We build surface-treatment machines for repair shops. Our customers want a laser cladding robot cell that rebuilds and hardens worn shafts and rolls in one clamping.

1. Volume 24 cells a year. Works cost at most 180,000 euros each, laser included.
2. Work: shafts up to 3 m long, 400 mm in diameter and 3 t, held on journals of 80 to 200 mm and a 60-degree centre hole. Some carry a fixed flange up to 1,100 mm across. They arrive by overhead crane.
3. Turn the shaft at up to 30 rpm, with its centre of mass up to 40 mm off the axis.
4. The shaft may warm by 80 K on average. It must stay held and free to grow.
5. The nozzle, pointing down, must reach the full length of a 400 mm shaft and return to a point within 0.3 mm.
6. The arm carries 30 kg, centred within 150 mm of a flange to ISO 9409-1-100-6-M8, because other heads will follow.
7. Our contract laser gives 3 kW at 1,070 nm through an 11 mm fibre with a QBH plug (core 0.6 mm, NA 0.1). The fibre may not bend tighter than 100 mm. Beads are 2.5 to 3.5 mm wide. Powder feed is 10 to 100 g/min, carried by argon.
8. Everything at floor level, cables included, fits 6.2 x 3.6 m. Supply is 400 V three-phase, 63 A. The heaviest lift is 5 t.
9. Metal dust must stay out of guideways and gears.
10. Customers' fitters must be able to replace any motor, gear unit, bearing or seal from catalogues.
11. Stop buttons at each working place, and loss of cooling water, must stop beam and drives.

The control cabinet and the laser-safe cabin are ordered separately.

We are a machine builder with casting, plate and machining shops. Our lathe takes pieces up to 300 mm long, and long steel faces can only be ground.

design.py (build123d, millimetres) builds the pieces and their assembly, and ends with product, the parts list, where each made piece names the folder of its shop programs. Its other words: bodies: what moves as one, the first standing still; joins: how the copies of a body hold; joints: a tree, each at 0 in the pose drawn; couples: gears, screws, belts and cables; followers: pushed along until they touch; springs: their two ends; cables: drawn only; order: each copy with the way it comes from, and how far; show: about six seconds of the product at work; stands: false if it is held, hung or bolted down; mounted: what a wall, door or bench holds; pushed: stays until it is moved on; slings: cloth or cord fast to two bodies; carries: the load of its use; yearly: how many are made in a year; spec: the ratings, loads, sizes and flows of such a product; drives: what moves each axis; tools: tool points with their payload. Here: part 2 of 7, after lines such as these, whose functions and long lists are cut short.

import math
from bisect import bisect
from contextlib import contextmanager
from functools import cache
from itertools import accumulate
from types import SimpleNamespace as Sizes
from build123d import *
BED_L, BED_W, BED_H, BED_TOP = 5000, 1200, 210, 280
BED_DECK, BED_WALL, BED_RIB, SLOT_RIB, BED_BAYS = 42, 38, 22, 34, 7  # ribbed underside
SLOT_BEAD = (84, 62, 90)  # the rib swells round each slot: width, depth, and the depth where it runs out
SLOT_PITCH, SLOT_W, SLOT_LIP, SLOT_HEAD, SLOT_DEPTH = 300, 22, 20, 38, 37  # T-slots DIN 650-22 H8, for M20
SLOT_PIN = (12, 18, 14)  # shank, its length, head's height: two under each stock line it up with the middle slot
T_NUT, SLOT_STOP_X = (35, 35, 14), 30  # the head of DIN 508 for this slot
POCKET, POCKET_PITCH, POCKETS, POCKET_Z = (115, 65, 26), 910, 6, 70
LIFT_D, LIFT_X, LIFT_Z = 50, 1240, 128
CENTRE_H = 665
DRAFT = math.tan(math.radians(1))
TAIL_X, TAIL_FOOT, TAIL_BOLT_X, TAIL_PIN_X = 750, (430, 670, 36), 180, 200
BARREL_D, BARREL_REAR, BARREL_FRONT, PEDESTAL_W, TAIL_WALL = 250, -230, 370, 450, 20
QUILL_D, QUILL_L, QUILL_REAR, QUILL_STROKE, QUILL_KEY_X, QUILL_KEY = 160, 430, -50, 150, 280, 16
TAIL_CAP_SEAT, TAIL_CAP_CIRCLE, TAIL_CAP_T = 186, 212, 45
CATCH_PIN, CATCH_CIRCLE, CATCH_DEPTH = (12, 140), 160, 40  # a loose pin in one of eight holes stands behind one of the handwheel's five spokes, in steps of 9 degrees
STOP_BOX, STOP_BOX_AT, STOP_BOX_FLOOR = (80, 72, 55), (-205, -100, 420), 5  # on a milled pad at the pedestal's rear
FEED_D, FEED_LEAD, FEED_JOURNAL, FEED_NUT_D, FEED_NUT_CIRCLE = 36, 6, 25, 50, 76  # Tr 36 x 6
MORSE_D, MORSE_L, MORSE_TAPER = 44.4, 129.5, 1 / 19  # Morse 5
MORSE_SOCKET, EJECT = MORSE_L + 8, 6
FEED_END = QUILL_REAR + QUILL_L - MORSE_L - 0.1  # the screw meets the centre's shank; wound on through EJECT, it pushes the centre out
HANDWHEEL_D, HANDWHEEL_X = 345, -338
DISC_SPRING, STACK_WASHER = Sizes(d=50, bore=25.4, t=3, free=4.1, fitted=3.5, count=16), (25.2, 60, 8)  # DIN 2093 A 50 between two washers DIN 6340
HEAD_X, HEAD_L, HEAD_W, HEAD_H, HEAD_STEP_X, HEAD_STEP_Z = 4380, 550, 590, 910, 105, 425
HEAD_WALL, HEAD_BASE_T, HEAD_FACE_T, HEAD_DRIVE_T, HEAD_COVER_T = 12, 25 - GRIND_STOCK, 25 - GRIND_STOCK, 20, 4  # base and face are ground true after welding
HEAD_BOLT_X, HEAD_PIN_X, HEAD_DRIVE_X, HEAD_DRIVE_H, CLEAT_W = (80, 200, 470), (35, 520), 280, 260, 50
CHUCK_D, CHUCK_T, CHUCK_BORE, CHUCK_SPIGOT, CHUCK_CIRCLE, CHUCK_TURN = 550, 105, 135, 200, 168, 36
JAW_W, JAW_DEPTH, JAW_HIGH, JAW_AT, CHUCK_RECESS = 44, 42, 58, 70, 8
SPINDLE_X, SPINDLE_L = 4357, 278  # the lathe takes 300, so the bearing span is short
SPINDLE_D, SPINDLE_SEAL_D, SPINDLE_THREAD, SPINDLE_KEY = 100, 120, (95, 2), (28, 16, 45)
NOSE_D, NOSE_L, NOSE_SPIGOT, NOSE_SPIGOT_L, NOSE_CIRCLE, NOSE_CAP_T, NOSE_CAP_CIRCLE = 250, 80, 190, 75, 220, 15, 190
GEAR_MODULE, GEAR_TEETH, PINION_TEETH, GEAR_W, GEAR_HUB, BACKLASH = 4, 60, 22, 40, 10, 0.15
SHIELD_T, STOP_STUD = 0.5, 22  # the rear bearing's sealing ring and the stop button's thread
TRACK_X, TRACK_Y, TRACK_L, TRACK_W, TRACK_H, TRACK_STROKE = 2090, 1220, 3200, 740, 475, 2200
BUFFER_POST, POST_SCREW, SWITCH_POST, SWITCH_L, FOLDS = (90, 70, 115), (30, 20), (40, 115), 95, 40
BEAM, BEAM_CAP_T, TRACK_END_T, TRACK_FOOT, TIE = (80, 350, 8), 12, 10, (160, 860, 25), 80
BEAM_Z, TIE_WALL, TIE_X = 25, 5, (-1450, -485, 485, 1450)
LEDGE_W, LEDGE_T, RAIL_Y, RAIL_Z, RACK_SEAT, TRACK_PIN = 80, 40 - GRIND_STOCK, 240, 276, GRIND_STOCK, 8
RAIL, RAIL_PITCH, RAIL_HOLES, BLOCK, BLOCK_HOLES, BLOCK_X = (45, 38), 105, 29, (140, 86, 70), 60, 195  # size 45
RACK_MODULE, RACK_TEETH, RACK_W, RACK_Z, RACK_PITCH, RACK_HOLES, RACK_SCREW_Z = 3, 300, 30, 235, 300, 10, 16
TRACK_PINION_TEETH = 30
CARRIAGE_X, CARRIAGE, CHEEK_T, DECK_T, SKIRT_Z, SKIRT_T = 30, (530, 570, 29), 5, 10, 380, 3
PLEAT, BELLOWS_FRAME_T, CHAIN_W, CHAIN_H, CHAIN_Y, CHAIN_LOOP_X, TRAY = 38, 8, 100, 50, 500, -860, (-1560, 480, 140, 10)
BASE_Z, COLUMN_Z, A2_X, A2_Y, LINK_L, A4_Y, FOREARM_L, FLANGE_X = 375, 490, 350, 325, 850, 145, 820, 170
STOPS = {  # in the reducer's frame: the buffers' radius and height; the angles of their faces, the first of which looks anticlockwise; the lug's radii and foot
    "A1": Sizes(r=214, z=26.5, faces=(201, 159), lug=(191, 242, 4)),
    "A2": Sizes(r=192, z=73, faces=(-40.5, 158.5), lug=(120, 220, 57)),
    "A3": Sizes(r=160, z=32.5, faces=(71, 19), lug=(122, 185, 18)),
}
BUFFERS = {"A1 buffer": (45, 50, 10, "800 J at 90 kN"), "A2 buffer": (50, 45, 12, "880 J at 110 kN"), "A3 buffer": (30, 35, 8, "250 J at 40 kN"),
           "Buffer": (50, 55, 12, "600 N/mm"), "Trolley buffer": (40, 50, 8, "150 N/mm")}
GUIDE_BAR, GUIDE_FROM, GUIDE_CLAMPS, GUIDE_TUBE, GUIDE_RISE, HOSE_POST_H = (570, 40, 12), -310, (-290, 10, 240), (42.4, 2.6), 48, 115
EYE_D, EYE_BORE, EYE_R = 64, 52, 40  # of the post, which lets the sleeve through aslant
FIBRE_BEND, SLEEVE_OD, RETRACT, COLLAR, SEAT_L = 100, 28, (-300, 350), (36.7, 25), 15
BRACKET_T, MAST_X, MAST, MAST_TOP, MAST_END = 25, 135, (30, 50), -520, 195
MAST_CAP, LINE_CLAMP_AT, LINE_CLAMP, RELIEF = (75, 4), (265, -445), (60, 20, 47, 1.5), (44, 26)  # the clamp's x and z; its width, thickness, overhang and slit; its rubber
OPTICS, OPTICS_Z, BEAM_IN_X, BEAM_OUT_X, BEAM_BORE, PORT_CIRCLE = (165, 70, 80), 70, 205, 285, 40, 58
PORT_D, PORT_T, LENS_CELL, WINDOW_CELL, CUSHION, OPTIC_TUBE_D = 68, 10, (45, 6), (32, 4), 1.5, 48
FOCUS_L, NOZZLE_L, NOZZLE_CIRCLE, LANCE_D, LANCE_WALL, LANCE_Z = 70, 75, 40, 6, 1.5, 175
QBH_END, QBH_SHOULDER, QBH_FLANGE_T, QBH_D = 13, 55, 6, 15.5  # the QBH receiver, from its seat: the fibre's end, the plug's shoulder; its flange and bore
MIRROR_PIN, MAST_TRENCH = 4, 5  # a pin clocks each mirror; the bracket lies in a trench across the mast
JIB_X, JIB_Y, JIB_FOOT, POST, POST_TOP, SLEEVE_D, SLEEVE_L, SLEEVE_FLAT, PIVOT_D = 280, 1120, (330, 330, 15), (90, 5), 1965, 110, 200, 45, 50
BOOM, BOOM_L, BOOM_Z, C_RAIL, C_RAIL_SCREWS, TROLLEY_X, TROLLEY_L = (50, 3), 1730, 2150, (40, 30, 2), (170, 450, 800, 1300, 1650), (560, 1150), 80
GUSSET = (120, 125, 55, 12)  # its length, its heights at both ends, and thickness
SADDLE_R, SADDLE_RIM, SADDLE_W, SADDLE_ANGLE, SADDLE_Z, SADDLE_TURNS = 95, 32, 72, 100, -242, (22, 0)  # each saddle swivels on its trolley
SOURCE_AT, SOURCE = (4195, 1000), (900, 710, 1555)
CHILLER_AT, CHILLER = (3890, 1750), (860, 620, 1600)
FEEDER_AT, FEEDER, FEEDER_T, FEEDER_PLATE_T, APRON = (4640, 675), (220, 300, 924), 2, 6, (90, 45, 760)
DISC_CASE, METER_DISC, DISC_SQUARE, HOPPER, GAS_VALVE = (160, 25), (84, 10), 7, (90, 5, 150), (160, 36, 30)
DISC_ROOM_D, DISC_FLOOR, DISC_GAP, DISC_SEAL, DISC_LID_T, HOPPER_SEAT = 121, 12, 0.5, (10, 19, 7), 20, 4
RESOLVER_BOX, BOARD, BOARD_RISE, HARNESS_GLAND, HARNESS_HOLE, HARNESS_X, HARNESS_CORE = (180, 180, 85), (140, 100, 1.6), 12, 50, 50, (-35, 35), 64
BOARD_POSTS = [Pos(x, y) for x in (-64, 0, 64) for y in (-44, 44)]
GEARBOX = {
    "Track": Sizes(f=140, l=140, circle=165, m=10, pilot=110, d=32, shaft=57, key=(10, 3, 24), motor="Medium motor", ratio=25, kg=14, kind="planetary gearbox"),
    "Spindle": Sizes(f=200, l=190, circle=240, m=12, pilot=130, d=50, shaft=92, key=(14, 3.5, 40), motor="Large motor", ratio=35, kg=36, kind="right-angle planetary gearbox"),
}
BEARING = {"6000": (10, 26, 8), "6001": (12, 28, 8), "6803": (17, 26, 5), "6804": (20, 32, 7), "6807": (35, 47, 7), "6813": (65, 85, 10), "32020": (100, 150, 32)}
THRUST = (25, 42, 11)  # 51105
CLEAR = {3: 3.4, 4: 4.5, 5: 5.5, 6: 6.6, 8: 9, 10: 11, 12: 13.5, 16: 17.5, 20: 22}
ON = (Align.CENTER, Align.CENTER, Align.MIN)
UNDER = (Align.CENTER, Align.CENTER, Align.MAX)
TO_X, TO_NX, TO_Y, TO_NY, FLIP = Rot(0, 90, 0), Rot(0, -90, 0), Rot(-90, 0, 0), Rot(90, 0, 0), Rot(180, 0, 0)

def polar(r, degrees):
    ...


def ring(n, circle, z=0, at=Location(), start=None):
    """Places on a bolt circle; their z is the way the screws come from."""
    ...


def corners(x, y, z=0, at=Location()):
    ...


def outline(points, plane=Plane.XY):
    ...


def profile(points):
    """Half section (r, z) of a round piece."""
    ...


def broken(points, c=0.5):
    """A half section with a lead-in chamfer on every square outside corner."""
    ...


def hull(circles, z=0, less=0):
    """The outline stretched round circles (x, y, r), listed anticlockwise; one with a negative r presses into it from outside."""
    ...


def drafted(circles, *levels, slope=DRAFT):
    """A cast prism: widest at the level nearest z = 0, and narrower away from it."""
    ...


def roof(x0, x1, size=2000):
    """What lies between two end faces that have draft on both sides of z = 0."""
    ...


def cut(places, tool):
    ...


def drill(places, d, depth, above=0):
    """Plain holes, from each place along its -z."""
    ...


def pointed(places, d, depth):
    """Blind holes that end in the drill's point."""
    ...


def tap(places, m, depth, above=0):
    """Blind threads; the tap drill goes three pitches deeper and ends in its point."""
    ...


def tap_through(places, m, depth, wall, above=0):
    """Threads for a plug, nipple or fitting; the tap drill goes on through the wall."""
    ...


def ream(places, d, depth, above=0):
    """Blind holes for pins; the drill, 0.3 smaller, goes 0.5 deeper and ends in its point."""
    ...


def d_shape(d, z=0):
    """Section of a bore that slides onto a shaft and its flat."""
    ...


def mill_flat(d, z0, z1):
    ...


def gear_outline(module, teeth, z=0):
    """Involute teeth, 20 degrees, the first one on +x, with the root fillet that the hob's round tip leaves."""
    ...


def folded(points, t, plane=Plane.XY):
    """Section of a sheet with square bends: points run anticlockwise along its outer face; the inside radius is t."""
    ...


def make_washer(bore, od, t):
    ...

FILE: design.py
@cache
def make_t_nut():
    """DIN 508, M20 for slot 22; z = 0 lies under the slot's lips."""
    with BuildPart() as part:
        Box(*T_NUT, align=UNDER)
        Box(T_NUT[0], SLOT_W - 0.4, T_NUT[2], align=ON)
        drill([Pos(0, 0, 14)], 20, 28)
    return part.part


@cache
def make_thrust_washer():
    return make_washer(THRUST[0] + 0.3, THRUST[1], 4)


@cache
def make_thrust_race():
    return make_washer(THRUST[0], THRUST[1] - 1, THRUST[2] - 4.02)


@cache
def make_disc_spring():
    """As fitted. Its outer edge stands on z = 0."""
    s = DISC_SPRING
    with BuildPart() as part:
        revolve(profile([(s.d / 2 - 1, 0), (s.d / 2, 0), (s.d / 2, s.t), (s.bore / 2 + 1, s.fitted), (s.bore / 2, s.fitted), (s.bore / 2, s.fitted - s.t)]), Axis.Z)
    return part.part


STACK_X = BARREL_REAR + 12 + STACK_WASHER[2]  # where the disc springs begin, a washer ahead of the inner thrust bearing
FEED_COLLAR_X = STACK_X + DISC_SPRING.count * DISC_SPRING.fitted + STACK_WASHER[2]


@cache
def make_feed_screw():
    """Along the tailstock's x, with its ends turned by the supplier."""
    end, r = HANDWHEEL_X - 14, FEED_JOURNAL / 2
    with BuildPart() as part:
        revolve(profile([(0, end - 22), (8, end - 22), (8, end + 1), (r, end + 1), (r, FEED_COLLAR_X), (21, FEED_COLLAR_X), (21, FEED_COLLAR_X + 12), (FEED_D / 2, FEED_COLLAR_X + 12), (FEED_D / 2, FEED_END), (0, FEED_END)]), Axis.Z)
        mill_flat(FEED_JOURNAL, end + 1, end + 42)
    return part.part


@cache
def make_feed_nut():
    with BuildPart() as part:
        revolve(profile([(FEED_D / 2 + 0.05, -61), (FEED_NUT_D / 2, -61), (FEED_NUT_D / 2, -16), (47, -16), (47, 0), (FEED_NUT_D / 2 - 0.1, 0), (FEED_NUT_D / 2 - 0.1, 5), (FEED_D / 2 + 0.05, 5)]), Axis.Z)
        drill(ring(4, FEED_NUT_CIRCLE), CLEAR[8], 16)
    return part.part


@cache
def make_handwheel():
    r = HANDWHEEL_D / 2 - 13
    with BuildPart() as part:
        Torus(r, 13)
        with Locations((0, 0, -14)):
            Cylinder(24, 41, align=ON)
        for k in range(5):
            add(Solid.make_cone(10, 7.5, r - 18, Plane((*polar(16, 72 * k), 6), z_dir=(*polar(r - 16, 72 * k), -6))))
        with Locations((0.72 * r, 0, 4)):
            Cone(11, 8, 85, align=ON, rotation=(180, 0, 0))  # grip
        extrude(d_shape(FEED_JOURNAL, -14), 41, mode=Mode.SUBTRACT)
    return part.part


@cache
def make_nut(m, flats, high):
    with BuildPart() as part:
        with BuildSketch():
            RegularPolygon(flats / 2, 6, major_radius=False)
            Circle(m / 2, mode=Mode.SUBTRACT)
        extrude(amount=high)
    return part.part


@cache
def make_lock_nut():
    """M16, with its nylon insert."""
    with BuildPart() as part:
        add(make_nut(16, 24, 14.8))
        revolve(profile([(8, 14.8), (11.3, 14.8), (9.6, 19.6), (8, 19.6)]), Axis.Z)
    return part.part


@cache
def make_live_centre():
    with BuildPart() as part:
        revolve(profile([(0, -MORSE_L), ((MORSE_D - MORSE_L * MORSE_TAPER) / 2, -MORSE_L), (MORSE_D / 2, 0), (MORSE_D / 2, 6), (48, 12), (48, 58), (45, 58), (45, 66), (48, 66), (48, 92), (28, 96), (28, 100), (0, 148)]), Axis.Z)
    return part.part


@cache
def make_ball_knob():
    with BuildPart() as part:
        Sphere(16)
        drill([Pos(0, 0, 2)], CATCH_PIN[0] - 0.09, 20)
    return part.part


@cache
def make_oil_cup():
    with BuildPart() as part:
        revolve(profile([(0, -10), (5, -10), (5, 0), (13, 0), (13, 10), (9, 14), (0, 14)]), Axis.Z)
    return part.part


@cache
def make_stop_box():
    """Its back is z = 0, and its cable comes in at -x."""
    with BuildPart() as part:
        Box(*STOP_BOX, align=ON)
        counterbore([p * Pos(0, 0, STOP_BOX[2]) for p in STOP_BOX_SCREWS], 4, STOP_BOX[2], STOP_BOX[2] - STOP_BOX_FLOOR)
    return part.part


@cache
def make_chuck_body():
    """Its face is z = 0, and looks to +z."""
    r = CHUCK_D / 2
    with BuildPart() as part:
        grooves = [p for g in range(250, 110, -27) for p in ((g + 1, 0), (g, -1.2), (g - 1, 0))]
        revolve(profile([(CHUCK_BORE / 2, 0), (CHUCK_BORE / 2, CHUCK_RECESS - CHUCK_T), (CHUCK_SPIGOT / 2, CHUCK_RECESS - CHUCK_T), (CHUCK_SPIGOT / 2, -CHUCK_T), (r - 3, -CHUCK_T), (r, 3 - CHUCK_T), (r, -3), (r - 3, 0), *grooves]), Axis.Z)
        for k in range(4):
            cut([Rot(0, 0, 90 * k) * Pos(0, -JAW_W / 2, -JAW_DEPTH)], Solid.make_box(r + 5, JAW_W, JAW_DEPTH))
            cut([Rot(0, 0, 90 * k) * Pos(0, -JAW_W / 2 - 8, -JAW_DEPTH)], Solid.make_box(r + 5, JAW_W + 16, 14))
            drill([Rot(0, 0, 90 * k) * Pos(r, 0, -JAW_DEPTH - 15.9) * TO_X], 32.3, 190, 1)
            for turn in (22.5, 45, 67.5):
                cut([Rot(0, 0, 90 * k + turn) * Pos(130, -7, -30)], Solid.make_box(150 if turn == 45 else 120, 14, 30))
            cut([Rot(0, 0, 90 * k + 45) * Pos(130, -12, -30)], Solid.make_box(150, 24, 11))  # the slots that run out are T-slots
        drill(ring(4, CHUCK_CIRCLE), CLEAR[16], CHUCK_T)
        drill(ring(4, CHUCK_CIRCLE), 26, 32)
    return part.part


@cache
def make_chuck_jaw():
    with BuildPart() as part:
        extrude(outline([(0, -JAW_DEPTH), (165, -JAW_DEPTH), (165, 18), (110, 18), (110, 38), (55, 38), (55, JAW_HIGH), (0, JAW_HIGH)], Plane.XZ), JAW_W / 2 - 0.03, both=True)
        with Locations((82.5, 0, -JAW_DEPTH)):
            Box(165, JAW_W + 15.9, 13.95, align=ON)
    return part.part


@cache
def make_chuck_screw():
    with BuildPart() as part:
        Cylinder(16, 184, align=ON)
        with Locations((0, 0, 184)):
            Box(17, 17, 22, align=UNDER, mode=Mode.SUBTRACT)
    return part.part


@cache
def make_spindle_key():
    with BuildPart() as part:
        with BuildSketch():
            Circle(SPINDLE_KEY[0] / 2)
            Rectangle(SPINDLE_KEY[2] - SPINDLE_KEY[0] / 2, SPINDLE_KEY[0], align=(Align.MAX, Align.CENTER))
        extrude(amount=SPINDLE_KEY[1])
    return part.part


@cache
def make_bearing_shield():
    """It is clamped against the inner ring; its lip runs on the outer one."""
    r, t = SPINDLE_D / 2 + 0.1, SHIELD_T
    with BuildPart() as part:
        revolve(profile([(r, 0), (66, 0), (68, 1), (72 - t, 1), (72 - t, 0.05), (72, 0.05), (72, 1 + t), (68, 1 + t), (66, t), (r, t)]), Axis.Z)
    return part.part


@cache
def make_grease_nipple():
    with BuildPart() as part:
        with BuildSketch():
            RegularPolygon(5.5, 6, major_radius=False)
        extrude(amount=4)
        revolve(profile([(0, -7), (5, -7), (5, 0), (4, 0), (4, 5), (2.4, 7), (3.25, 9), (2, 11), (0, 11)]), Axis.Z)
    return part.part


LUBRICATOR_AT = Pos(85, 0)  # beside the pinion of the spindle or of the track


@cache
def make_lubricator():
    """Its brush points to -x, at the pinion's teeth."""
    with BuildPart() as part:
        revolve(profile(broken([(0, -12), (5, -12), (5, 0), (20, 0), (20, 90), (0, 90)], 1)), Axis.Z)
        with Locations((0, 0, 10)):
            Box(36.5, 12, 60, align=(Align.MAX, Align.CENTER, Align.MIN))
    return part.part


RAIL_L = RAIL_PITCH * (RAIL_HOLES - 1) + 45
RAIL_X = [RAIL_PITCH * (k - (RAIL_HOLES - 1) / 2) for k in range(RAIL_HOLES)]


def rail_section(play=0):
    w, h = RAIL[0] / 2 + play, RAIL[1] + play
    half = [(w, 0), (w, 12), (w - 6, 17), (w - 6, 23), (w, 28), (w, h)]
    return outline(half + [(-y, z) for y, z in half[::-1]], Plane.YZ)


@cache
def make_rail():
    with BuildPart() as part:
        extrude(rail_section(), RAIL_L / 2, both=True)
        drill([Pos(x, 0, RAIL[1]) for x in RAIL_X], 14, RAIL[1])
        drill([Pos(x, 0, RAIL[1]) for x in RAIL_X], 20, 17)
    return part.part


@cache
def make_rail_block():
    with BuildPart() as part:
        with Locations((0, 0, BLOCK[2])):
            Box(BLOCK[0], BLOCK[1], BLOCK[2] - 10, align=UNDER)
        extrude(rail_section(0.03), BLOCK[0], both=True, mode=Mode.SUBTRACT)
        drill(corners(BLOCK_HOLES / 2, BLOCK_HOLES / 2, BLOCK[2]), 10, 17)
    return part.part


BELLOWS_SCREWS, BELLOWS_HOLE = [(y, TRACK_H - 45) for y in (-335, 335)], 5.8  # ISO 273 coarse, in the cheeks and the end plates
BELLOWS_THREADS = [Pos(BELLOWS_FRAME_T, y, z) * TO_X for y, z in BELLOWS_SCREWS]


def arch(x, inset, t):
    w, h = TRACK_W / 2 - inset, TRACK_H - inset
    half = [(w - t, h - t), (w - t, SKIRT_Z), (w, SKIRT_Z), (w, h)]
    return Wire.make_polygon([(x, y, z) for y, z in half + [(-y, z) for y, z in half[::-1]]])


@cache
def make_bellows(length):
    """Pleated way cover, between two frames, the first of which starts at x = 0."""
    step = (length - 2 * BELLOWS_FRAME_T) / (2 * FOLDS)
    with BuildPart() as part:
        add(Solid.make_loft([arch(BELLOWS_FRAME_T + k * step, 1 + PLEAT * (1 - k % 2), 2) for k in range(2 * FOLDS + 1)], ruled=True))
    return part.part


@cache
def make_bellows_frame():
    with BuildPart() as part:
        extrude(Face(arch(0, 0, 55)), BELLOWS_FRAME_T, dir=(1, 0, 0))
        drill(BELLOWS_THREADS, 5, BELLOWS_FRAME_T)
    return part.part


CHAIN_END_X, CHAIN_ARM_T, CHAIN_SCREW_Y = 215, 10, (-38, 38)
CHAIN_R, CHAIN_SCREW_X = (TRACK_H + CHAIN_ARM_T + CHAIN_H - TRAY[3]) / 2, CARRIAGE_X + CHAIN_END_X


@cache
def make_energy_chain():
    r, end = CHAIN_R, CHAIN_SCREW_X - 30
    loop = lambda less: Plane.XZ * hull([(CHAIN_LOOP_X, r, r), (end + 2 * r, r, r)], 0, less)
    with BuildPart() as part:
        extrude(loop(0), CHAIN_W / 2, both=True)
        extrude(loop(CHAIN_H), CHAIN_W / 2, both=True, mode=Mode.SUBTRACT)
        extrude(loop(5) - loop(CHAIN_H - 5), CHAIN_W / 2 - 8, both=True, mode=Mode.SUBTRACT)
        cut([Pos(end, -CHAIN_W, -1)], Solid.make_box(4 * r, 2 * CHAIN_W, 3 * r))
        links = [Pos(x, 0, z) for x in range(CHAIN_LOOP_X + 45, int(end) - 20, 80) for z in (0, 2 * r)]
        links += [Pos(CHAIN_LOOP_X, 0, r) * Rot(0, -a, 0) * Pos(0, 0, r) for a in range(10, 180, 20)]
        cut(links, Pos(-22, 8 - CHAIN_W / 2, -9) * Solid.make_box(44, CHAIN_W - 16, 18))
    return part.part


@cache
def make_chain_end():
    """It plugs into the chain's last link; its screws stand at x = 0."""
    with BuildPart() as part:
        with Locations((-5, 0, 0)):
            Box(50, CHAIN_W, 5, align=ON)
        with Locations((-30, 0, CHAIN_H / 2)):
            Box(24, CHAIN_W - 16, CHAIN_H - 10)
            Box(24, CHAIN_W - 22, CHAIN_H - 16, mode=Mode.SUBTRACT)
        drill([Pos(0, y, 5) for y in CHAIN_SCREW_Y], CLEAR[6], 5)
    return part.part


CONNECTOR, CONNECTOR_AT = (130, 70, 60), Pos(CHAIN_SCREW_X + 160, -25)
CONNECTOR_SCREWS = [Pos(side * (CONNECTOR[0] / 2 - 8), 0, 8) for side in (-1, 1)]
TRAY_EARTH = Pos(CHAIN_SCREW_X + 160, 58)


@cache
def make_supply_connector():
    length, w, h = CONNECTOR
    with BuildPart() as part:
        Box(length, w, 8, align=ON)
        Box(length - 30, w, h, align=ON)
        drill(CONNECTOR_SCREWS, CLEAR[5], 8)
    return part.part


@cache
def make_buffer(name):
    """It is bonded to a steel plate on z = 0, which carries its stud."""
    d, length, m, _ = BUFFERS[name]
    with BuildPart() as part:
        revolve(profile(broken([(0, -1.5 * m), (m / 2, -1.5 * m), (m / 2, 0), (d / 2, 0), (d / 2, length), (0, length)], 1)), Axis.Z)
    return part.part


def buffer_seats(axis):
    """In the reducer's frame; their z is the way the buffers look."""
    s, length = STOPS[axis], BUFFERS[f"{axis} buffer"][1]
    return [Rot(0, 0, turn) * Pos(s.r, -side * length, s.z) * way for turn, side, way in zip(s.faces, (1, -1), (TO_Y, TO_NY))]


def tap_buffers(axis, at=Location()):
    m = BUFFERS[f"{axis} buffer"][2]
    tap([at * seat for seat in buffer_seats(axis)], m, 1.5 * m + 2)


@cache
def make_limit_switch():
    with BuildPart() as part:
        Cylinder(9, SWITCH_L, align=ON)
        Cylinder(6, 18, align=UNDER)
    return part.part

@cache
def make_standoff(m, flats, length, stud):
    with BuildPart() as part:
        with BuildSketch():
            RegularPolygon(flats / 2, 6, major_radius=False)
        extrude(amount=length)
        Cylinder(m / 2, stud, align=UNDER)
        drill([Pos(0, 0, length)], m, min(2.5 * m, length - 1))
    return part.part


def socket_stud(m):
    return 5 if m < 10 else 11


@cache
def make_socket(m, d, length):
    """Cable gland or hose fitting, screwed in at z = 0; hose or cable leaves through its bore."""
    with BuildPart() as part:
        with BuildSketch():
            RegularPolygon(d / 2, 6, major_radius=False)
        extrude(amount=0.35 * length)
        Cylinder(d / 2 - 0.5, length, align=ON)
        Cylinder(m / 2, socket_stud(m), align=UNDER)
        drill([Pos(0, 0, length)], 0.62 * m, length + socket_stud(m))
    return part.part


@cache
def make_hose_union():
    with BuildPart() as part:
        revolve(profile([(LANCE_D / 2 - 0.03, 0), (6, 0), (6, 32), (2, 32), (2, 14), (LANCE_D / 2 - 0.03, 14)]), Axis.Z)
    return part.part


@cache
def make_fibre_receiver():
    """Its bayonet locks the plug, and its two contacts close the interlock."""
    pilot_r, r = OPTIC_BORE / 2 - 0.03, OPTIC_TUBE_D / 2
    with BuildPart() as part:
        revolve(profile(broken([(QBH_D / 2, -4), (pilot_r, -4), (pilot_r, 0), (r, 0), (r, QBH_FLANGE_T), (17, QBH_FLANGE_T), (17, QBH_SHOULDER), (QBH_D / 2, QBH_SHOULDER)])), Axis.Z)
        drill(ring(4, NOZZLE_CIRCLE, QBH_FLANGE_T, start=0), CLEAR[3], QBH_FLANGE_T)
    return part.part


QBH_TAIL, QBH_NIPPLES = 140, [Pos(0, y, 130) for y in (11.5, -11.5)]


@cache
def make_fibre_plug():
    r = QBH_D / 2 - 0.02
    with BuildPart() as part:
        revolve(profile([(0, QBH_END), (r, QBH_END), (r, QBH_SHOULDER), (15, QBH_SHOULDER), (15, 115), (7.5, 115), (6.5, QBH_TAIL), (0, QBH_TAIL)]), Axis.Z)
        with Locations(*QBH_NIPPLES):
            Cylinder(3, 16, align=UNDER)
    return part.part


@cache
def make_mirror():
    """Its flange lies on z = 0; the water runs in and out through the two stubs on the rim."""
    r, tip = BEAM_BORE / 2 - 0.03, OPTICS[2] / 2 + BEAM_BORE / 2 - 2
    with BuildPart() as part:
        revolve(profile(broken([(0, -PORT_T), (PORT_D / 2, -PORT_T), (PORT_D / 2, 0), (r, 0), (r, tip), (0, tip)])), Axis.Z)
        drill([Pos(0, 0, OPTICS[2] / 2) * Rot(0, 45, 0)], 70, 0, 40)
        drill(ring(4, PORT_CIRCLE), CLEAR[4], PORT_T)
        drill([MIRROR_PIN_AT], MIRROR_PIN, PORT_T)
        with Locations(*MIRROR_STUBS):
            Cylinder(3, 14, align=UNDER)
    return part.part


@cache
def make_mirror_sensor():
    with BuildPart() as part:
        with BuildSketch():
            RectangleRounded(76, 56, 12)
        extrude(amount=34)
        Cylinder(12, 10, align=UNDER)
    return part.part


@cache
def make_jib_bush():
    with BuildPart() as part:
        revolve(profile([(PIVOT_D / 2 + 0.04, 0), (38, 0), (38, 5), (30, 5), (30, 45), (PIVOT_D / 2 + 0.04, 45)]), Axis.Z)
    return part.part


@cache
def make_festoon_rail():
    """Hangs under z = 0 and runs along +x, from the gusset to the boom's end."""
    w, h, t = C_RAIL
    with BuildPart() as part:
        extrude(folded([(7, -h), (w / 2, -h), (w / 2, 0), (-w / 2, 0), (-w / 2, -h), (-7, -h)], t, Plane.YZ.offset(GUSSET[0])), BOOM_L - GUSSET[0], dir=(1, 0, 0))
        drill([Pos(x, 0) for x in C_RAIL_SCREWS], CLEAR[6], t)
    return part.part


@cache
def make_trolley():
    _, h, t = C_RAIL
    with BuildPart() as part:
        with Locations((0, 0, -10)):
            Box(TROLLEY_L, 13.8, 34, align=UNDER)
        with Locations(*[Pos(x, 0, t - h + 10.02) * TO_Y for x in (-26, 26)]):
            Cylinder(10, 30)
        with Locations((0, 0, -h - 0.2)):
            Box(TROLLEY_L - 20, 56, 14, align=UNDER)
            Cylinder(8, 84 - h - 0.2, align=UNDER)
    return part.part


@cache
def make_saddle():
    r, rim, w = SADDLE_R, SADDLE_R + SADDLE_RIM, SADDLE_W / 2
    with BuildPart() as part:
        trough = outline([(-w, r - 6), (w, r - 6), (w, rim), (w - 5, rim), (w - 5, r), (5 - w, r), (5 - w, rim), (-w, rim)])
        revolve(Pos(0, 0, SADDLE_Z) * Rot(90 - SADDLE_ANGLE / 2, 0, 0) * trough, Axis((0, 0, SADDLE_Z), (1, 0, 0)), SADDLE_ANGLE)
        with Locations((0, 0, -84)):
            Box(68, 36, 40, align=UNDER)
    return part.part


@cache
def make_source_case():
    l, w, h = SOURCE
    with BuildPart() as part:
        with Locations((0, 0, 90)):
            Box(l, w, h - 90, align=Align.MIN)
        chamfer(part.edges().filter_by(Axis.Z), 8)
        with Locations(*corners(l / 2 - 70, w / 2 - 70, 0, Pos(l / 2, w / 2))):
            Cylinder(40, 90, align=ON)
        with Locations((l / 2, w / 2, 120)):
            Box(l - 60, w - 60, h - 150, align=ON, mode=Mode.SUBTRACT)
        cut([Pos(0, 50, 140)], Solid.make_box(30, w - 100, h - 330))
        cut([Pos(30, y, h - 165) for y in (0, w - 3)], Solid.make_box(l - 60, 3, 5))
        cut([Pos(x, y, 110) for x in (30, l - 35) for y in (0, w - 3)], Solid.make_box(5, 3, h - 275))
        drill(SOURCE_EYES, 12, 24)
    return part.part


SOURCE_EYES = corners(SOURCE[0] / 2 - 60, SOURCE[1] / 2 - 45, SOURCE[2], Pos(SOURCE[0] / 2, SOURCE[1] / 2))


@cache
def make_panel(l, w, t):
    """Door, fascia or handle of a bought cabinet, lying on z = 0."""
    with BuildPart() as part:
        Box(l, w, t, align=ON)
        chamfer(part.edges().group_by(Axis.Z)[-1], min(t / 3, 3))
    return part.part


@cache
def make_button(d, high):
    with BuildPart() as part:
        Cylinder(0.38 * d, high / 2, align=ON)
        with Locations((0, 0, high / 2)):
            Cylinder(d / 2, high / 2, align=ON)
        fillet(part.edges().group_by(Axis.Z)[-1], high / 4)
    return part.part


@cache
def make_panel_stop():
    with BuildPart() as part:
        add(make_button(*BUTTONS["Console stop"]))
        Cylinder(STOP_STUD / 2, 45, align=UNDER)
    return part.part


@cache
def make_eye_bolt():
    with BuildPart() as part:
        Cylinder(15, 10, align=ON)
        Cylinder(6, 20, align=UNDER)
        with Locations(Pos(0, 0, 28) * TO_Y):
            Torus(21, 6)
    return part.part


@cache
def make_chiller_frame():
    l, w, h = CHILLER
    with BuildPart() as part:
        with Locations((0, 0, 90)):
            Box(l, w, h - 90, align=Align.MIN)
        with Locations(*corners(l / 2 - 70, w / 2 - 70, 0, Pos(l / 2, w / 2))):
            Cylinder(40, 90, align=ON)
        with Locations((l / 2, w / 2, 130)):
            Box(l - 60, w - 60, h - 170, align=ON, mode=Mode.SUBTRACT)
        drill([Pos(x, w / 2, h) for x in CHILLER_FANS], 330, 40)
    return part.part


CHILLER_FANS = (230, 630)


@cache
def make_chiller_side():
    with BuildPart() as part:
        Box(CHILLER[0] - 150, 1130, 6, align=ON)
        with Locations(*[(x, y + 38 * k, 0) for x in (-170, 170) for y in (-520, -240, 40) for k in range(6)]):
            Box(220, 16, 6, align=ON, mode=Mode.SUBTRACT)
    return part.part


@cache
def make_fan_guard():
    with BuildPart() as part:
        revolve(profile([(168, 0), (190, 0), (190, 6), (176, 6), (176, 50), (168, 50)]), Axis.Z)
        with BuildSketch(Plane.XY.offset(44)):
            for r in range(150, 40, -25):
                Circle(r + 3)
                Circle(r - 3, mode=Mode.SUBTRACT)
            Circle(40)
            Rectangle(344, 8)
            Rectangle(8, 344)
        extrude(amount=5)
    return part.part


CONSOLE_FACE = Pos(-140, 0, 40) * Rot(0, -58, 0)  # the foot of the sloping front


@cache
def make_console():
    """Its back is x = 0."""
    run, rise = polar(150, 58)
    with BuildPart() as part:
        extrude(outline([(0, 0), (0, 40 + rise), (run - 140, 40 + rise), (-140, 40), (-140, 0)], Plane.XZ), FEEDER[1] / 2, both=True)
        drill(corners(40, 100, 0, Pos(0, 0, 85) * TO_X), 5, 12)
    return part.part


@cache
def make_gear_motor():
    with BuildPart() as part:
        Box(60, 60, 40, align=UNDER)
        Cylinder(26, 110, align=UNDER)
        drill([Location()], 10.08, 30)
        drill(ring(4, 64), 5, 12)
    return part.part


@cache
def make_gear_motor_shaft():
    with BuildPart() as part:
        with Locations((0, 0, FEEDER_PLATE_T + DISC_FLOOR + DISC_GAP)):
            Cylinder(DISC_SEAL[0] / 2, 48, align=UNDER)
            Box(DISC_SQUARE - 0.06, DISC_SQUARE - 0.06, METER_DISC[1] - 0.5, align=ON)
    return part.part


@cache
def make_stirrer():
    with BuildPart() as part:
        Cylinder(22, 45, align=ON)
        Cylinder(18, 85, align=ON)
        Cylinder(8, 12, align=UNDER)
        Cylinder(2.5, 150, align=UNDER)
    return part.part


VALVE_SCREWS, VALVE_PORT_X = [Pos(x, 0, GAS_VALVE[2]) for x in (-73, 73)], {"supply": 50, "shield": -38, "carrier": -56}
VALVE_COIL_X, VALVE_GAUGE_X = -14, 17


@cache
def make_gas_valve():
    """Its ports point to +y."""
    _, w, h = GAS_VALVE
    with BuildPart() as part:
        Box(*GAS_VALVE, align=ON)
        for port, x in VALVE_PORT_X.items():
            with Locations((x, 0, h)):
                Cylinder(*((14, 40) if port == "supply" else (6, 14)), align=ON)  # the regulators' knobs
            with Locations(Pos(x, w / 2, h / 2) * TO_Y):
                Cylinder(5, 12, align=ON)
        with Locations((VALVE_COIL_X, 0, h)):
            Cylinder(13, 36, align=ON)
        with Locations((VALVE_GAUGE_X, 0, h)):
            Cylinder(14, 16, align=ON)
        drill(VALVE_SCREWS, CLEAR[5], h)
    return part.part


@cache
def make_tube_guard():
    """The tube's end is z = 0, and the tube lies below."""
    r, wall = GUIDE_TUBE[0] / 2, GUIDE_TUBE[1]
    with BuildPart() as part:
        revolve(profile([(r - wall, 0), (r - 0.3, 0), (r - 0.3, -12), (r + 2, -12), (r + 2, 3), (r - wall + 1.5, 3), (r - wall, 1.5)]), Axis.Z)
    return part.part


@cache
def make_eye_guard():
    """A rubber bell mouth; the eye's face is z = 0, and the eye lies below."""
    r, bore = EYE_D / 2 + 0.3, EYE_BORE / 2
    with BuildPart() as part:
        with BuildSketch(Plane.XZ):
            with BuildLine():
                Polyline((bore, -9), (r, -9), (r, 0), (EYE_R, 0), (EYE_R, 6), (r, 6))
                TangentArc((bore, -9), (r, 6), tangent=(0, 1))
            make_face()
        revolve(axis=Axis.Z)
    return part.part


@cache
def make_sleeve_collar():
    with BuildPart() as part:
        revolve(profile(broken([(SLEEVE_OD / 2, 0), (COLLAR[0] / 2, 0), (COLLAR[0] / 2, COLLAR[1]), (SLEEVE_OD / 2, COLLAR[1])])), Axis.Z)
    return part.part


@cache
def make_mast_cap():
    """The mast's top is z = 0, and the mast lies above."""
    length, wall = MAST_CAP
    with BuildPart() as part:
        with Locations((0, 0, -wall)):
            Box(MAST[0] + 2 * wall, MAST[1] + 2 * wall, length + wall, align=ON)
        fillet(part.edges().filter_by(Axis.Z) + part.edges().group_by(Axis.Z)[0], wall)
        Box(MAST[0] - 0.4, MAST[1] - 0.4, length, align=ON, mode=Mode.SUBTRACT)
    return part.part


RELIEF_HOLES = {"fibre": (-5.5, 0, 11), "supply": (3.5, -5.5, 8), "return": (3.5, 5.5, 8), "sensor": (10, 0, 4), "powder": (-5, 16, 4), "argon": (5, 16, 4)}  # x, y, diameter


@cache
def make_strain_relief():
    d, length = RELIEF
    with BuildPart() as part:
        Cylinder(d / 2 + 0.3, length, align=ON)
        for x, y, size in RELIEF_HOLES.values():
            drill([Pos(x, y, length)], size, length)
    return part.part


@cache
def make_clamp_knob():
    """Its stud ends at z = 0."""
    with BuildPart() as part:
        with Locations((0, 0, 28)):
            Cylinder(16, 14, align=ON)
            Cylinder(7, 14, align=UNDER)
        drill(ring(6, 38, 42), 11, 14)
        Cylinder(2.5, 15, align=ON)
    return part.part


@cache
def make_relief_valve():
    with BuildPart() as part:
        add(make_socket(6, 12, 26))
        with Locations((0, 0, 10)):
            Cylinder(5, 18, align=ON)  # the cap over its poppet and spring
    return part.part


BOX_LID_HOLES = corners(RESOLVER_BOX[0] / 2 - 9, RESOLVER_BOX[1] / 2 - 9, RESOLVER_BOX[2])
BOX_POSTS = [p * Pos(0, 0, BOARD_RISE) for p in BOARD_POSTS]
BOX_FEET = [Pos(x, RESOLVER_BOX[1] / 2, 30) * TO_Y for x in (-60, 60)]
BOX_INLETS, BOX_OUTLETS = [Pos(RESOLVER_BOX[0] / 2, y, 52) * TO_X for y in (-40, 40)], [Pos(x, RESOLVER_BOX[1] / 2, 55) * TO_Y for x in HARNESS_X]


@cache
def make_resolver_box():
    """Die-cast enclosure, open to +z; +y is its mounting side."""
    l, w, h = RESOLVER_BOX
    with BuildPart() as part:
        with BuildSketch():
            RectangleRounded(l, w, 8)
        extrude(amount=h)
        with BuildSketch(Plane.XY.offset(4)):
            Rectangle(l - 16, w - 24)
            with Locations(*corners(l / 2 - 9, w / 2 - 9)):
                Circle(9, mode=Mode.SUBTRACT)
        extrude(amount=h, mode=Mode.SUBTRACT)
        with Locations(*BOX_POSTS):
            Cylinder(3.5, BOARD_RISE - 4, align=UNDER)
        drill(BOX_POSTS, 3, 9)
        drill(BOX_LID_HOLES, 5, 14)
        drill(BOX_FEET, 6, 11)
        drill(BOX_INLETS, HARNESS_GLAND, 8)
        drill(BOX_OUTLETS, HARNESS_HOLE, 12)
    return part.part


@cache
def make_resolver_box_lid():
    with BuildPart() as part:
        with BuildSketch(Plane.XY.offset(RESOLVER_BOX[2])):
            RectangleRounded(*RESOLVER_BOX[:2], 8)
        extrude(amount=5)
        drill(BOX_LID_HOLES, CLEAR[5], 1, 5)
    return part.part


# ---------------------------------------------------------------- bed
BED_POCKETS = [Rot(0, 0, turn) * Pos(POCKET_PITCH * (k - (POCKETS - 1) / 2), -BED_W / 2, POCKET_Z) for turn in (0, 180) for k in range(POCKETS)]
BED_SLOTS = [Pos(0, k * SLOT_PITCH, BED_H) for k in (-1, 0, 1)]


def rounded_box(l, w, r):
    return [(i * (l / 2 - r), j * (w / 2 - r), r) for i, j in ((1, 1), (-1, 1), (-1, -1), (1, -1))]


def t_slot(length):
    half = [(SLOT_W / 2, 1), (SLOT_W / 2, -SLOT_LIP), (SLOT_HEAD / 2, -SLOT_LIP), (SLOT_HEAD / 2, -SLOT_DEPTH)]
    return Solid.extrude(outline(half + [(-y, z) for y, z in half[::-1]], Plane.YZ.offset(-length / 2)), (length, 0, 0))


@cache
def make_bed():
    """A floor plate as its foundry sells it: a rib under each slot, an open bay between each pair of ribs, top and slots planed after ageing."""
    pitch, (wide, deep, run_out) = (BED_L - 2 * BED_WALL + BED_RIB) / BED_BAYS, SLOT_BEAD
    spans = [(SLOT_RIB / 2, SLOT_PITCH - SLOT_RIB / 2), (SLOT_PITCH + SLOT_RIB / 2, BED_W / 2 - BED_WALL)]
    bead = [(wide / 2, -SLOT_LIP), (wide / 2, -deep), (SLOT_RIB / 2, -run_out)]
    with BuildPart() as part:
        with BuildSketch(Plane.XY.offset(BED_H)):
            RectangleRounded(BED_L, BED_W, 8)
        extrude(amount=BED_H, dir=(0, 0, -1), taper=1)
        for y0, y1 in spans:
            bay = drafted(rounded_box(pitch - BED_RIB, y1 - y0, 12), 0, BED_H - BED_DECK)
            with GridLocations(pitch, y0 + y1, BED_BAYS, 2):
                add(bay.fillet(5, bay.edges().group_by(Axis.Z)[-1]), mode=Mode.SUBTRACT)
        for slot in BED_SLOTS:
            extrude(slot * outline(bead + [(-y, z) for y, z in bead[::-1]], Plane.YZ), (BED_L - BED_WALL) / 2, both=True)
        cut(BED_SLOTS, t_slot(BED_L + 2))
        cut(BED_POCKETS, Solid.extrude(Plane.XZ.offset(1) * hull(rounded_box(*POCKET[:2], 6)), (0, POCKET[2] + 1, 0)))
        drill([Rot(0, 0, turn) * Pos(x, -BED_W / 2, LIFT_Z) * TO_NY for turn in (0, 180) for x in (-LIFT_X, LIFT_X)], LIFT_D, BED_WALL + 25)
    return part.part


SLOT_PIN_PROFILE = broken([(0, -SLOT_PIN[2]), (SLOT_W / 2 - 0.02, -SLOT_PIN[2]), (SLOT_W / 2 - 0.02, 0), (SLOT_PIN[0] / 2 + 0.015, 0), (SLOT_PIN[0] / 2 + 0.015, SLOT_PIN[1]), (0, SLOT_PIN[1])], 1)


@cache
def make_slot_pin():
    with BuildPart() as part:
        revolve(profile(SLOT_PIN_PROFILE), Axis.Z)
    return part.part


# ---------------------------------------------------------------- tailstock
TAIL_AXIS = Pos(0, 0, CENTRE_H) * TO_X * Rot(0, 0, 180)  # z along the quill, x up
TAIL_BOLTS, TAIL_HOLE, TAIL_BOLT_Z, TAIL_SPOT_FACE = corners(TAIL_BOLT_X, SLOT_PITCH), 20.5, 30.5, 36
TAIL_PINS = [Pos(x, 0) * FLIP for x in (-TAIL_PIN_X, TAIL_PIN_X)]
TAIL_CAP_HOLES = ring(6, TAIL_CAP_CIRCLE, 0, TAIL_AXIS * Pos(0, 0, BARREL_REAR) * FLIP)
BARREL_END_R = BARREL_D / 2 - 2
OIL_CUP, QUILL_KEY_AT = Pos(50, 0, CENTRE_H + BARREL_D / 2), Pos(QUILL_KEY_X, 0, CENTRE_H + BARREL_END_R)
STOP_PAD, STOP_BOX_SCREWS = Pos(*STOP_BOX_AT) * TO_NX, [Pos(31, 27), Pos(-31, -27)]  # x is up
CATCH_HOLES = ring(8, CATCH_CIRCLE, TAIL_CAP_T, FLIP, -60)  # in the cap's frame
PEDESTAL = [(0, CENTRE_H, BARREL_D / 2), (15 - PEDESTAL_W / 2, 20, 15), (PEDESTAL_W / 2 - 15, 20, 15)]


def tailstock_skin(stock=0):
    """Parted on y = 0."""
    l, w, t = TAIL_FOOT
    with BuildPart() as part:
        extrude(Plane.YZ * hull(PEDESTAL), l / 2, both=True)
        add(TO_Y * roof(7 - l / 2, l / 2 - 7), mode=Mode.INTERSECT)
        foot = lambda y, d: outline([(d - l / 2, -stock), (l / 2 - d, -stock), (l / 2 - d, t + 3 - d), (d - l / 2, t + 3 - d)], Plane.XZ.offset(-y))
        loft([foot(y, DRAFT * abs(y)) for y in (-w / 2, 0, w / 2)], ruled=True)
        with Locations(TAIL_AXIS * Pos(0, 0, BARREL_REAR - stock)):
            Cylinder(BARREL_END_R, BARREL_FRONT - BARREL_REAR + 2 * stock, align=ON)
    return part.part


def tailstock_rooms(stock=0, past=1):
    seat, bore = TAIL_CAP_SEAT / 2 - stock, QUILL_D / 2 - stock
    barrel = TAIL_AXIS * Solid.revolve(profile([(0, BARREL_REAR - past), (seat, BARREL_REAR - past), (seat, BARREL_REAR + 25 - stock), (seat + stock + 6, BARREL_REAR + 31), (seat + stock + 6, QUILL_REAR - 45),
                                                (bore, QUILL_REAR - 25 + stock), (bore, BARREL_FRONT + past), (0, BARREL_FRONT + past)]), 360, Axis.Z)
    with BuildPart() as pedestal:
        extrude(outline([(-208, -past), (208, -past), (208, 0), (110, 600), (-110, 600), (-208, 0)], Plane.YZ), TAIL_FOOT[0] / 2 - 10 - TAIL_WALL, both=True)
        with Locations(TAIL_AXIS):
            Cylinder(BARREL_D / 2 - 5, TAIL_FOOT[0], mode=Mode.SUBTRACT)
    return barrel, pedestal.part


@cache
def make_tailstock_body():
    with BuildPart() as part:
        add(tailstock_skin())
        add(tailstock_rooms(), mode=Mode.SUBTRACT)
        drill(TAIL_BOLTS, TAIL_HOLE, 0, 45)
        ream(TAIL_PINS, SLOT_PIN[0], SLOT_PIN[1] + 2)
        drill([p * Pos(0, 0, TAIL_BOLT_Z) for p in TAIL_BOLTS], TAIL_SPOT_FACE, 0, 10)
        cut([STOP_PAD * Pos(-STOP_BOX[0] / 2 - 3, -STOP_BOX[1] / 2 - 3, 0)], Solid.make_box(STOP_BOX[0] + 6, STOP_BOX[1] + 6, 10))
        tap([STOP_PAD * p for p in STOP_BOX_SCREWS], 4, 12.5)
        drill([QUILL_KEY_AT], QUILL_KEY, 50, 1)
        tap_through([OIL_CUP], 10, 13, 50, 1)  # the oil runs onto the quill, or onto the screw when the quill is out
        tap(TAIL_CAP_HOLES, 8, 18)
    return part.part


CLAMP_BAR = (2 * TAIL_BOLT_X + 50, *T_NUT[1:])


@cache
def make_clamp_bar():
    """It runs in the T-slot and takes two of the tailstock's screws; z = 0 lies under the slot's lips."""
    length, _, h = CLAMP_BAR
    with BuildPart() as part:
        Box(*CLAMP_BAR, align=UNDER)
        Box(length, SLOT_W - 0.4, h, align=ON)
        drill([Pos(x, 0, h) for x in (-TAIL_BOLT_X, TAIL_BOLT_X)], 20, 2 * h)
    return part.part


QUILL_OUTSIDE = [(QUILL_D / 2 - 0.53, 0), (QUILL_D / 2 - 0.03, 0.5), (QUILL_D / 2 - 0.03, QUILL_L - 0.5), (QUILL_D / 2 - 0.53, QUILL_L)]
QUILL_SOCKET = [(MORSE_D / 2, QUILL_L), ((MORSE_D - MORSE_SOCKET * MORSE_TAPER) / 2, QUILL_L - MORSE_SOCKET)]
QUILL_BORE = QUILL_L - MORSE_SOCKET  # room for the screw; its drill's point runs out in the socket
QUILL_SLOT = (QUILL_KEY_X - QUILL_REAR - QUILL_STROKE, QUILL_KEY_X - QUILL_REAR + EJECT, QUILL_KEY + 0.1, 8)  # its rear end stops the quill


def key_seat(x, z0, z1, w, depth):
    """A round-ended slot along z, cut into a round of radius x from +x."""
    extrude(Plane((x - depth, 0, 0), x_dir=(0, 0, 1), z_dir=(1, 0, 0)) * hull([(z0, 0, w / 2), (z1, 0, w / 2)]), depth + 1, dir=(1, 0, 0), mode=Mode.SUBTRACT)


@cache
def make_quill():
    with BuildPart() as part:
        revolve(profile([(QUILL_SOCKET[1][0], 0), *QUILL_OUTSIDE, *QUILL_SOCKET]), Axis.Z)
        pointed([FLIP], FEED_NUT_D, QUILL_BORE)
        key_seat(QUILL_D / 2, *QUILL_SLOT)
        tap(ring(4, FEED_NUT_CIRCLE, 0, FLIP), 8, 17)
    return part.part


TAIL_CAP_BOSS = HANDWHEEL_X + 27 - BARREL_REAR + THRUST[2]  # the outer thrust bearing's seat
TAIL_CAP = broken([(FEED_JOURNAL / 2 + 0.04, TAIL_CAP_BOSS), (THRUST[1] / 2 + 0.05, TAIL_CAP_BOSS), (THRUST[1] / 2 + 0.05, TAIL_CAP_BOSS - 8), (42, TAIL_CAP_BOSS - 8), (42, -TAIL_CAP_T), (BARREL_END_R - 3, -TAIL_CAP_T),
                   (BARREL_END_R - 3, 0), (TAIL_CAP_SEAT / 2 - 0.03, 0), (TAIL_CAP_SEAT / 2 - 0.03, 10), (THRUST[1] / 2 + 0.05, 10), (THRUST[1] / 2 + 0.05, 1), (FEED_JOURNAL / 2 + 0.04, 1)], 1)


def counterbore(places, m, depth, sunk):
    drill(places, CLEAR[m], depth)
    drill(places, {3: 6.5, 4: 8.5, 5: 9.5, 6: 11, 8: 14.5, 10: 18, 12: 20}[m], sunk)


@cache
def make_tailstock_cap():
    with BuildPart() as part:
        revolve(profile(TAIL_CAP), Axis.Z)
        counterbore(ring(6, TAIL_CAP_CIRCLE, TAIL_CAP_T, FLIP), 8, TAIL_CAP_T, 10)
        pointed(CATCH_HOLES, CATCH_PIN[0] + 0.2, CATCH_DEPTH + 2)
    return part.part


def rod_path(first, radius, angle, last):
    """Starts at the origin along +z and bends toward +x."""
    with BuildLine(Plane.XZ) as path:
        Line((0, 0), (0, first))
        JernArc((0, first), (0, 1), radius, -angle)
        x, z = polar(radius, 180 - angle)
        PolarLine((radius + x, first + z), last, 90 - angle)
    return path.wire()


# ---------------------------------------------------------------- headstock
HEAD_IN, HEAD_TOP, HEAD_BACK, HEAD_SKIRT = HEAD_W - 2 * HEAD_WALL, HEAD_H - HEAD_COVER_T, HEAD_L - HEAD_COVER_T, 2  # only the base touches the bed
HEAD_TOP_SCREWS, HEAD_REAR_SCREWS, HEAD_EDGE_Y = (HEAD_STEP_X + 45, 325, HEAD_BACK - 40), (60, 450, 840), (HEAD_W - HEAD_WALL) / 2
HATCH, HATCH_Z, HATCH_LAP = (225, 310, 2), 242, 22  # it gives onto the front holding-down screw
HATCH_HOLES = corners((HATCH[0] - HATCH_LAP) / 2, (HATCH[1] - HATCH_LAP) / 2)


@cache
def make_headstock_side():
    with BuildPart() as part:
        extrude(outline([(0, HEAD_SKIRT), (HEAD_BACK, HEAD_SKIRT), (HEAD_BACK, HEAD_TOP), (HEAD_STEP_X, HEAD_TOP), (HEAD_STEP_X, HEAD_STEP_Z), (0, HEAD_STEP_Z)]), HEAD_WALL)
        tap([Pos(x, HEAD_TOP, HEAD_WALL / 2) * TO_Y for x in HEAD_TOP_SCREWS] + [Pos(HEAD_BACK, z, HEAD_WALL / 2) * TO_X for z in HEAD_REAR_SCREWS], 6, 11)
    return part.part


def plate(x0, x1, width, t):
    """A flat piece on z = 0, centred in y."""
    with Locations(((x0 + x1) / 2, 0, 0)):
        Box(x1 - x0, width, t, align=ON)


@cache
def make_headstock_base():
    with BuildPart() as part:
        plate(0, HEAD_BACK, HEAD_IN, HEAD_BASE_T)
        drill([Pos(x, 0) for x in HEAD_BOLT_X], CLEAR[20], 0, HEAD_BASE_T)
        drill([Pos(x, 0) for x in HEAD_PIN_X], SLOT_PIN[0], 0, HEAD_BASE_T)
    return part.part


@cache
def make_headstock_apron():
    with BuildPart() as part:
        plate(HEAD_BASE_T, HEAD_STEP_Z - HEAD_WALL, HEAD_IN, HEAD_WALL)
        with BuildSketch():
            with Locations((HATCH_Z, 0)):
                RectangleRounded(HATCH[0] - 2 * HATCH_LAP, HATCH[1] - 2 * HATCH_LAP, 15)
        extrude(amount=HEAD_WALL, mode=Mode.SUBTRACT)
        drill([Pos(HATCH_Z, 0) * p for p in HATCH_HOLES], 5, 0, HEAD_WALL)
    return part.part


@cache
def make_headstock_hatch():
    with BuildPart() as part:
        with BuildSketch():
            RectangleRounded(*HATCH[:2], 3)
        extrude(amount=HATCH[2])
        drill(HATCH_HOLES, CLEAR[5], 0, HATCH[2])
    return part.part


@cache
def make_headstock_step():
    with BuildPart() as part:
        plate(0, HEAD_STEP_X + HEAD_FACE_T, HEAD_IN, HEAD_WALL)
    return part.part


@cache
def make_headstock_face():
    """The spindle's axis is z; x is up."""
    with BuildPart() as part:
        plate(HEAD_STEP_Z - CENTRE_H, HEAD_TOP - CENTRE_H, HEAD_IN, HEAD_FACE_T)
        drill([Location()], NOSE_SPIGOT, 0, HEAD_FACE_T)
        drill(ring(8, NOSE_CIRCLE), CLEAR[10], 0, HEAD_FACE_T)
    return part.part


CLEAT_HOLES, HEAD_EARTH = [Pos(0, y) for y in (-95, 0, 95)], Pos(-170, -90) * FLIP
CLEATS = [Pos(j * (HEAD_IN - CLEAT_W) / 2, 0) for j in (-1, 1)]


@cache
def make_headstock_cleat():
    with BuildPart() as part:
        Box(CLEAT_W, HEAD_DRIVE_H, HEAD_DRIVE_T, align=ON)
        drill(CLEAT_HOLES, 12, 0, HEAD_DRIVE_T)
    return part.part


@cache
def make_headstock_drive_plate():
    with BuildPart() as part:
        Box(HEAD_IN - 6, HEAD_DRIVE_H, HEAD_DRIVE_T, align=ON)
        drill([cleat * p for cleat in CLEATS for p in CLEAT_HOLES], CLEAR[12], 0, HEAD_DRIVE_T)
        drill([Location()], GEARBOX["Spindle"].pilot + 3, 0, HEAD_DRIVE_T)  # play, to set the mesh
        drill(ring(4, GEARBOX["Spindle"].circle), 12, 0, HEAD_DRIVE_T)
        tap([HEAD_EARTH], 6, 12)
        drill([LUBRICATOR_AT], 10, 0, HEAD_DRIVE_T)
    return part.part


HEAD_TOP_HOLES = [Pos(x, j * HEAD_EDGE_Y, HEAD_COVER_T) for x in HEAD_TOP_SCREWS for j in (-1, 1)]
HEAD_REAR_HOLES = [Pos(z, j * HEAD_EDGE_Y, HEAD_COVER_T) for z in HEAD_REAR_SCREWS for j in (-1, 1)]
HEAD_GLAND, HEAD_STOP = Pos(150, -150, HEAD_COVER_T), Pos(800, 200, HEAD_COVER_T)


@cache
def make_headstock_top():
    with BuildPart() as part:
        plate(HEAD_STEP_X, HEAD_L, HEAD_W, HEAD_COVER_T)
        drill(HEAD_TOP_HOLES, CLEAR[6], HEAD_COVER_T)
    return part.part

@cache
def make_headstock_rear():
    with BuildPart() as part:
        plate(HEAD_SKIRT, HEAD_TOP, HEAD_W, HEAD_COVER_T)
        drill(HEAD_REAR_HOLES, CLEAR[6], HEAD_COVER_T)
        drill([HEAD_GLAND], 41, HEAD_COVER_T)
        drill([HEAD_STOP], STOP_STUD + 0.5, HEAD_COVER_T)
    return part.part


_, TAPER_OD, TAPER_W = BEARING["32020"]
NOSE_END, NOSE_NIPPLE = NOSE_L + NOSE_SPIGOT_L, Pos(0, -NOSE_D / 2, 55) * TO_NY  # grease goes in between the bearings, from behind
NOSE = broken([(TAPER_OD / 2, 0), (NOSE_D / 2, 0), (NOSE_D / 2, NOSE_L), (NOSE_SPIGOT / 2 - 0.06, NOSE_L), (NOSE_SPIGOT / 2 - 0.06, NOSE_END), (TAPER_OD / 2, NOSE_END), (TAPER_OD / 2, NOSE_END - TAPER_W),
               (68, NOSE_END - TAPER_W), (68, TAPER_W), (TAPER_OD / 2, TAPER_W)], 1)


@cache
def make_spindle_housing():
    with BuildPart() as part:
        revolve(profile(NOSE), Axis.Z)
        tap(ring(8, NOSE_CIRCLE, NOSE_L), 10, 19)
        tap(ring(6, NOSE_CAP_CIRCLE, 0, FLIP), 8, 17)
        tap_through([NOSE_NIPPLE], 10, 12, 60)
    return part.part


NOSE_CAP = broken([(SPINDLE_SEAL_D / 2 + 1, -NOSE_CAP_T), (NOSE_D / 2, -NOSE_CAP_T), (NOSE_D / 2, 0), (TAPER_OD / 2 - 5, 0), (TAPER_OD / 2 - 5, -12), (SPINDLE_SEAL_D / 2 + 1, -12)], 1)


@cache
def make_spindle_cap():
    with BuildPart() as part:
        revolve(profile(NOSE_CAP), Axis.Z)
        counterbore(ring(6, NOSE_CAP_CIRCLE, NOSE_CAP_T, FLIP), 8, NOSE_CAP_T, 9)
    return part.part


SPINDLE_FLANGE_T, SPINDLE_SHOULDER = 30, HEAD_X + HEAD_STEP_X - NOSE_L - SPINDLE_X
SPINDLE_GEAR_Z = SPINDLE_SHOULDER + NOSE_END + SHIELD_T
SPINDLE_NUT_Z = SPINDLE_GEAR_Z + GEAR_HUB + GEAR_W
SPINDLE = broken([(0, 0), (CHUCK_SPIGOT / 2 - 0.02, 0), (CHUCK_SPIGOT / 2 - 0.02, SPINDLE_FLANGE_T), (SPINDLE_SEAL_D / 2, SPINDLE_FLANGE_T), (SPINDLE_SEAL_D / 2, SPINDLE_SHOULDER), (SPINDLE_D / 2, SPINDLE_SHOULDER),
                  (SPINDLE_D / 2, SPINDLE_NUT_Z - 5), (SPINDLE_THREAD[0] / 2, SPINDLE_NUT_Z - 5), (SPINDLE_THREAD[0] / 2, SPINDLE_L), (0, SPINDLE_L)], 1)
SPINDLE_KEY_Z = SPINDLE_GEAR_Z + 3 + SPINDLE_KEY[0] / 2  # the middle of the key's round end
SPINDLE_SEAT = (SPINDLE_KEY_Z, SPINDLE_L + 2, SPINDLE_KEY[0] - 0.04, 10)  # P9; it runs out through the thread


@cache
def make_spindle():
    with BuildPart() as part:
        revolve(profile(SPINDLE), Axis.Z)
        key_seat(SPINDLE_D / 2, *SPINDLE_SEAT)
        drill(ring(4, CHUCK_CIRCLE), 16, 0, SPINDLE_FLANGE_T)
    return part.part


SPINDLE_NUT = broken([(SPINDLE_THREAD[0] / 2, 0), (62, 0), (62, 22), (SPINDLE_THREAD[0] / 2, 22)], 1)
NUT_LOCK = Rot(0, 0, -CHUCK_TURN) * Pos(SPINDLE_THREAD[0] / 2, 0, 11) * TO_X  # a set screw keeps the bearings' preload


@cache
def make_spindle_nut():
    with BuildPart() as part:
        revolve(profile(SPINDLE_NUT), Axis.Z)
        drill(ring(4, 110, start=45 - CHUCK_TURN), 7, 0, 22)
        drill([NUT_LOCK], 8, 2, 16)
    return part.part


def gear_blank(module, teeth, bore, width, hub=0):
    tip = module * (teeth + 2) / 2
    return [(bore / 2, 0.8), (bore / 2 + 0.8, 0), *([(62, 0), (62, hub)] if hub else []), (tip, hub), (tip, hub + width), (bore / 2 + 0.8, hub + width), (bore / 2, hub + width - 0.8)]


GEARS = {
    "wheel": Sizes(module=GEAR_MODULE, teeth=GEAR_TEETH, bore=SPINDLE_D + 0.02, width=GEAR_W, hub=GEAR_HUB, key=SPINDLE_KEY[0], key_to=SPINDLE_D / 2 + 6.4),
    "pinion": Sizes(module=GEAR_MODULE, teeth=PINION_TEETH, bore=GEARBOX["Spindle"].d, width=GEAR_W + 4, hub=0, key=14, key_to=28.8),
    "track": Sizes(module=RACK_MODULE, teeth=TRACK_PINION_TEETH, bore=GEARBOX["Track"].d, width=RACK_W, hub=0, key=10, key_to=19.3),
}


@cache
def spur_gear(kind):
    s = GEARS[kind]
    teeth = gear_outline(s.module, s.teeth, s.hub)
    with BuildPart() as part:
        extrude(teeth, s.width, dir=(0, 0, 1))
        if s.hub:
            Cylinder(62, s.hub, align=ON)
        bore = gear_blank(s.module, s.teeth, s.bore, s.width, s.hub)
        revolve(profile([(0, 0), bore[1], bore[0], bore[-1], bore[-2], (0, s.hub + s.width)]), Axis.Z, mode=Mode.SUBTRACT)
        cut([Pos(0, -s.key / 2, 0)], Solid.make_box(s.key_to, s.key, s.hub + s.width))
    return part.part


def make_spindle_gear():
    return spur_gear("wheel")


def make_spindle_pinion():
    return spur_gear("pinion")


def make_track_pinion():
    return spur_gear("track")


# ---------------------------------------------------------------- track
BEAM_L, BEAM_Y = TRACK_L - 2 * BEAM_CAP_T, (TRACK_W - BEAM[0]) / 2
END_SCREW_Z, POST_X = (45, 175, 305), 1540
POST_SEAT = Pos(-BUFFER_POST[0] / 2, 0, 366 - RAIL_Z) * TO_NX  # its buffer meets the carriage plate's edge
SWITCH_Z = BASE_Z - CARRIAGE[2] - 13  # the carriage plate passes 4 over it
RACK_SCREW_X = [RACK_PITCH * (k - (RACK_HOLES - 1) / 2) for k in range(RACK_HOLES)]
RACK_PIN_X = [x + side * RACK_PITCH / 2 for x, side in ((RACK_SCREW_X[0], 1), (RACK_SCREW_X[-1], -1))]
ANCHOR_Y = TRACK_FOOT[1] / 2 - 32
JACK_SCREWS = [Pos(50, j * ANCHOR_Y) for j in (-1, 1)]  # they level the frame before it is grouted and anchored


def box_section(w, h, wall, length):
    """Welded hollow section along +z."""
    with BuildPart() as part:
        with BuildSketch():
            RectangleRounded(w, h, 2 * wall)
            RectangleRounded(w - 2 * wall, h - 2 * wall, wall, mode=Mode.SUBTRACT)
        extrude(amount=length)
    return part.part


@cache
def make_track_beam():
    return box_section(*BEAM, BEAM_L)


@cache
def make_track_tie():
    return box_section(TIE, TIE, TIE_WALL, TRACK_W - 2 * BEAM[0])


@cache
def make_track_foot():
    with BuildPart() as part:
        Box(*TRACK_FOOT, align=ON)
        drill([Pos(0, j * ANCHOR_Y) for j in (-1, 1)], 24, 0, TRACK_FOOT[2])  # floor anchors M20
        drill(JACK_SCREWS, 16, 0, TRACK_FOOT[2])
    return part.part
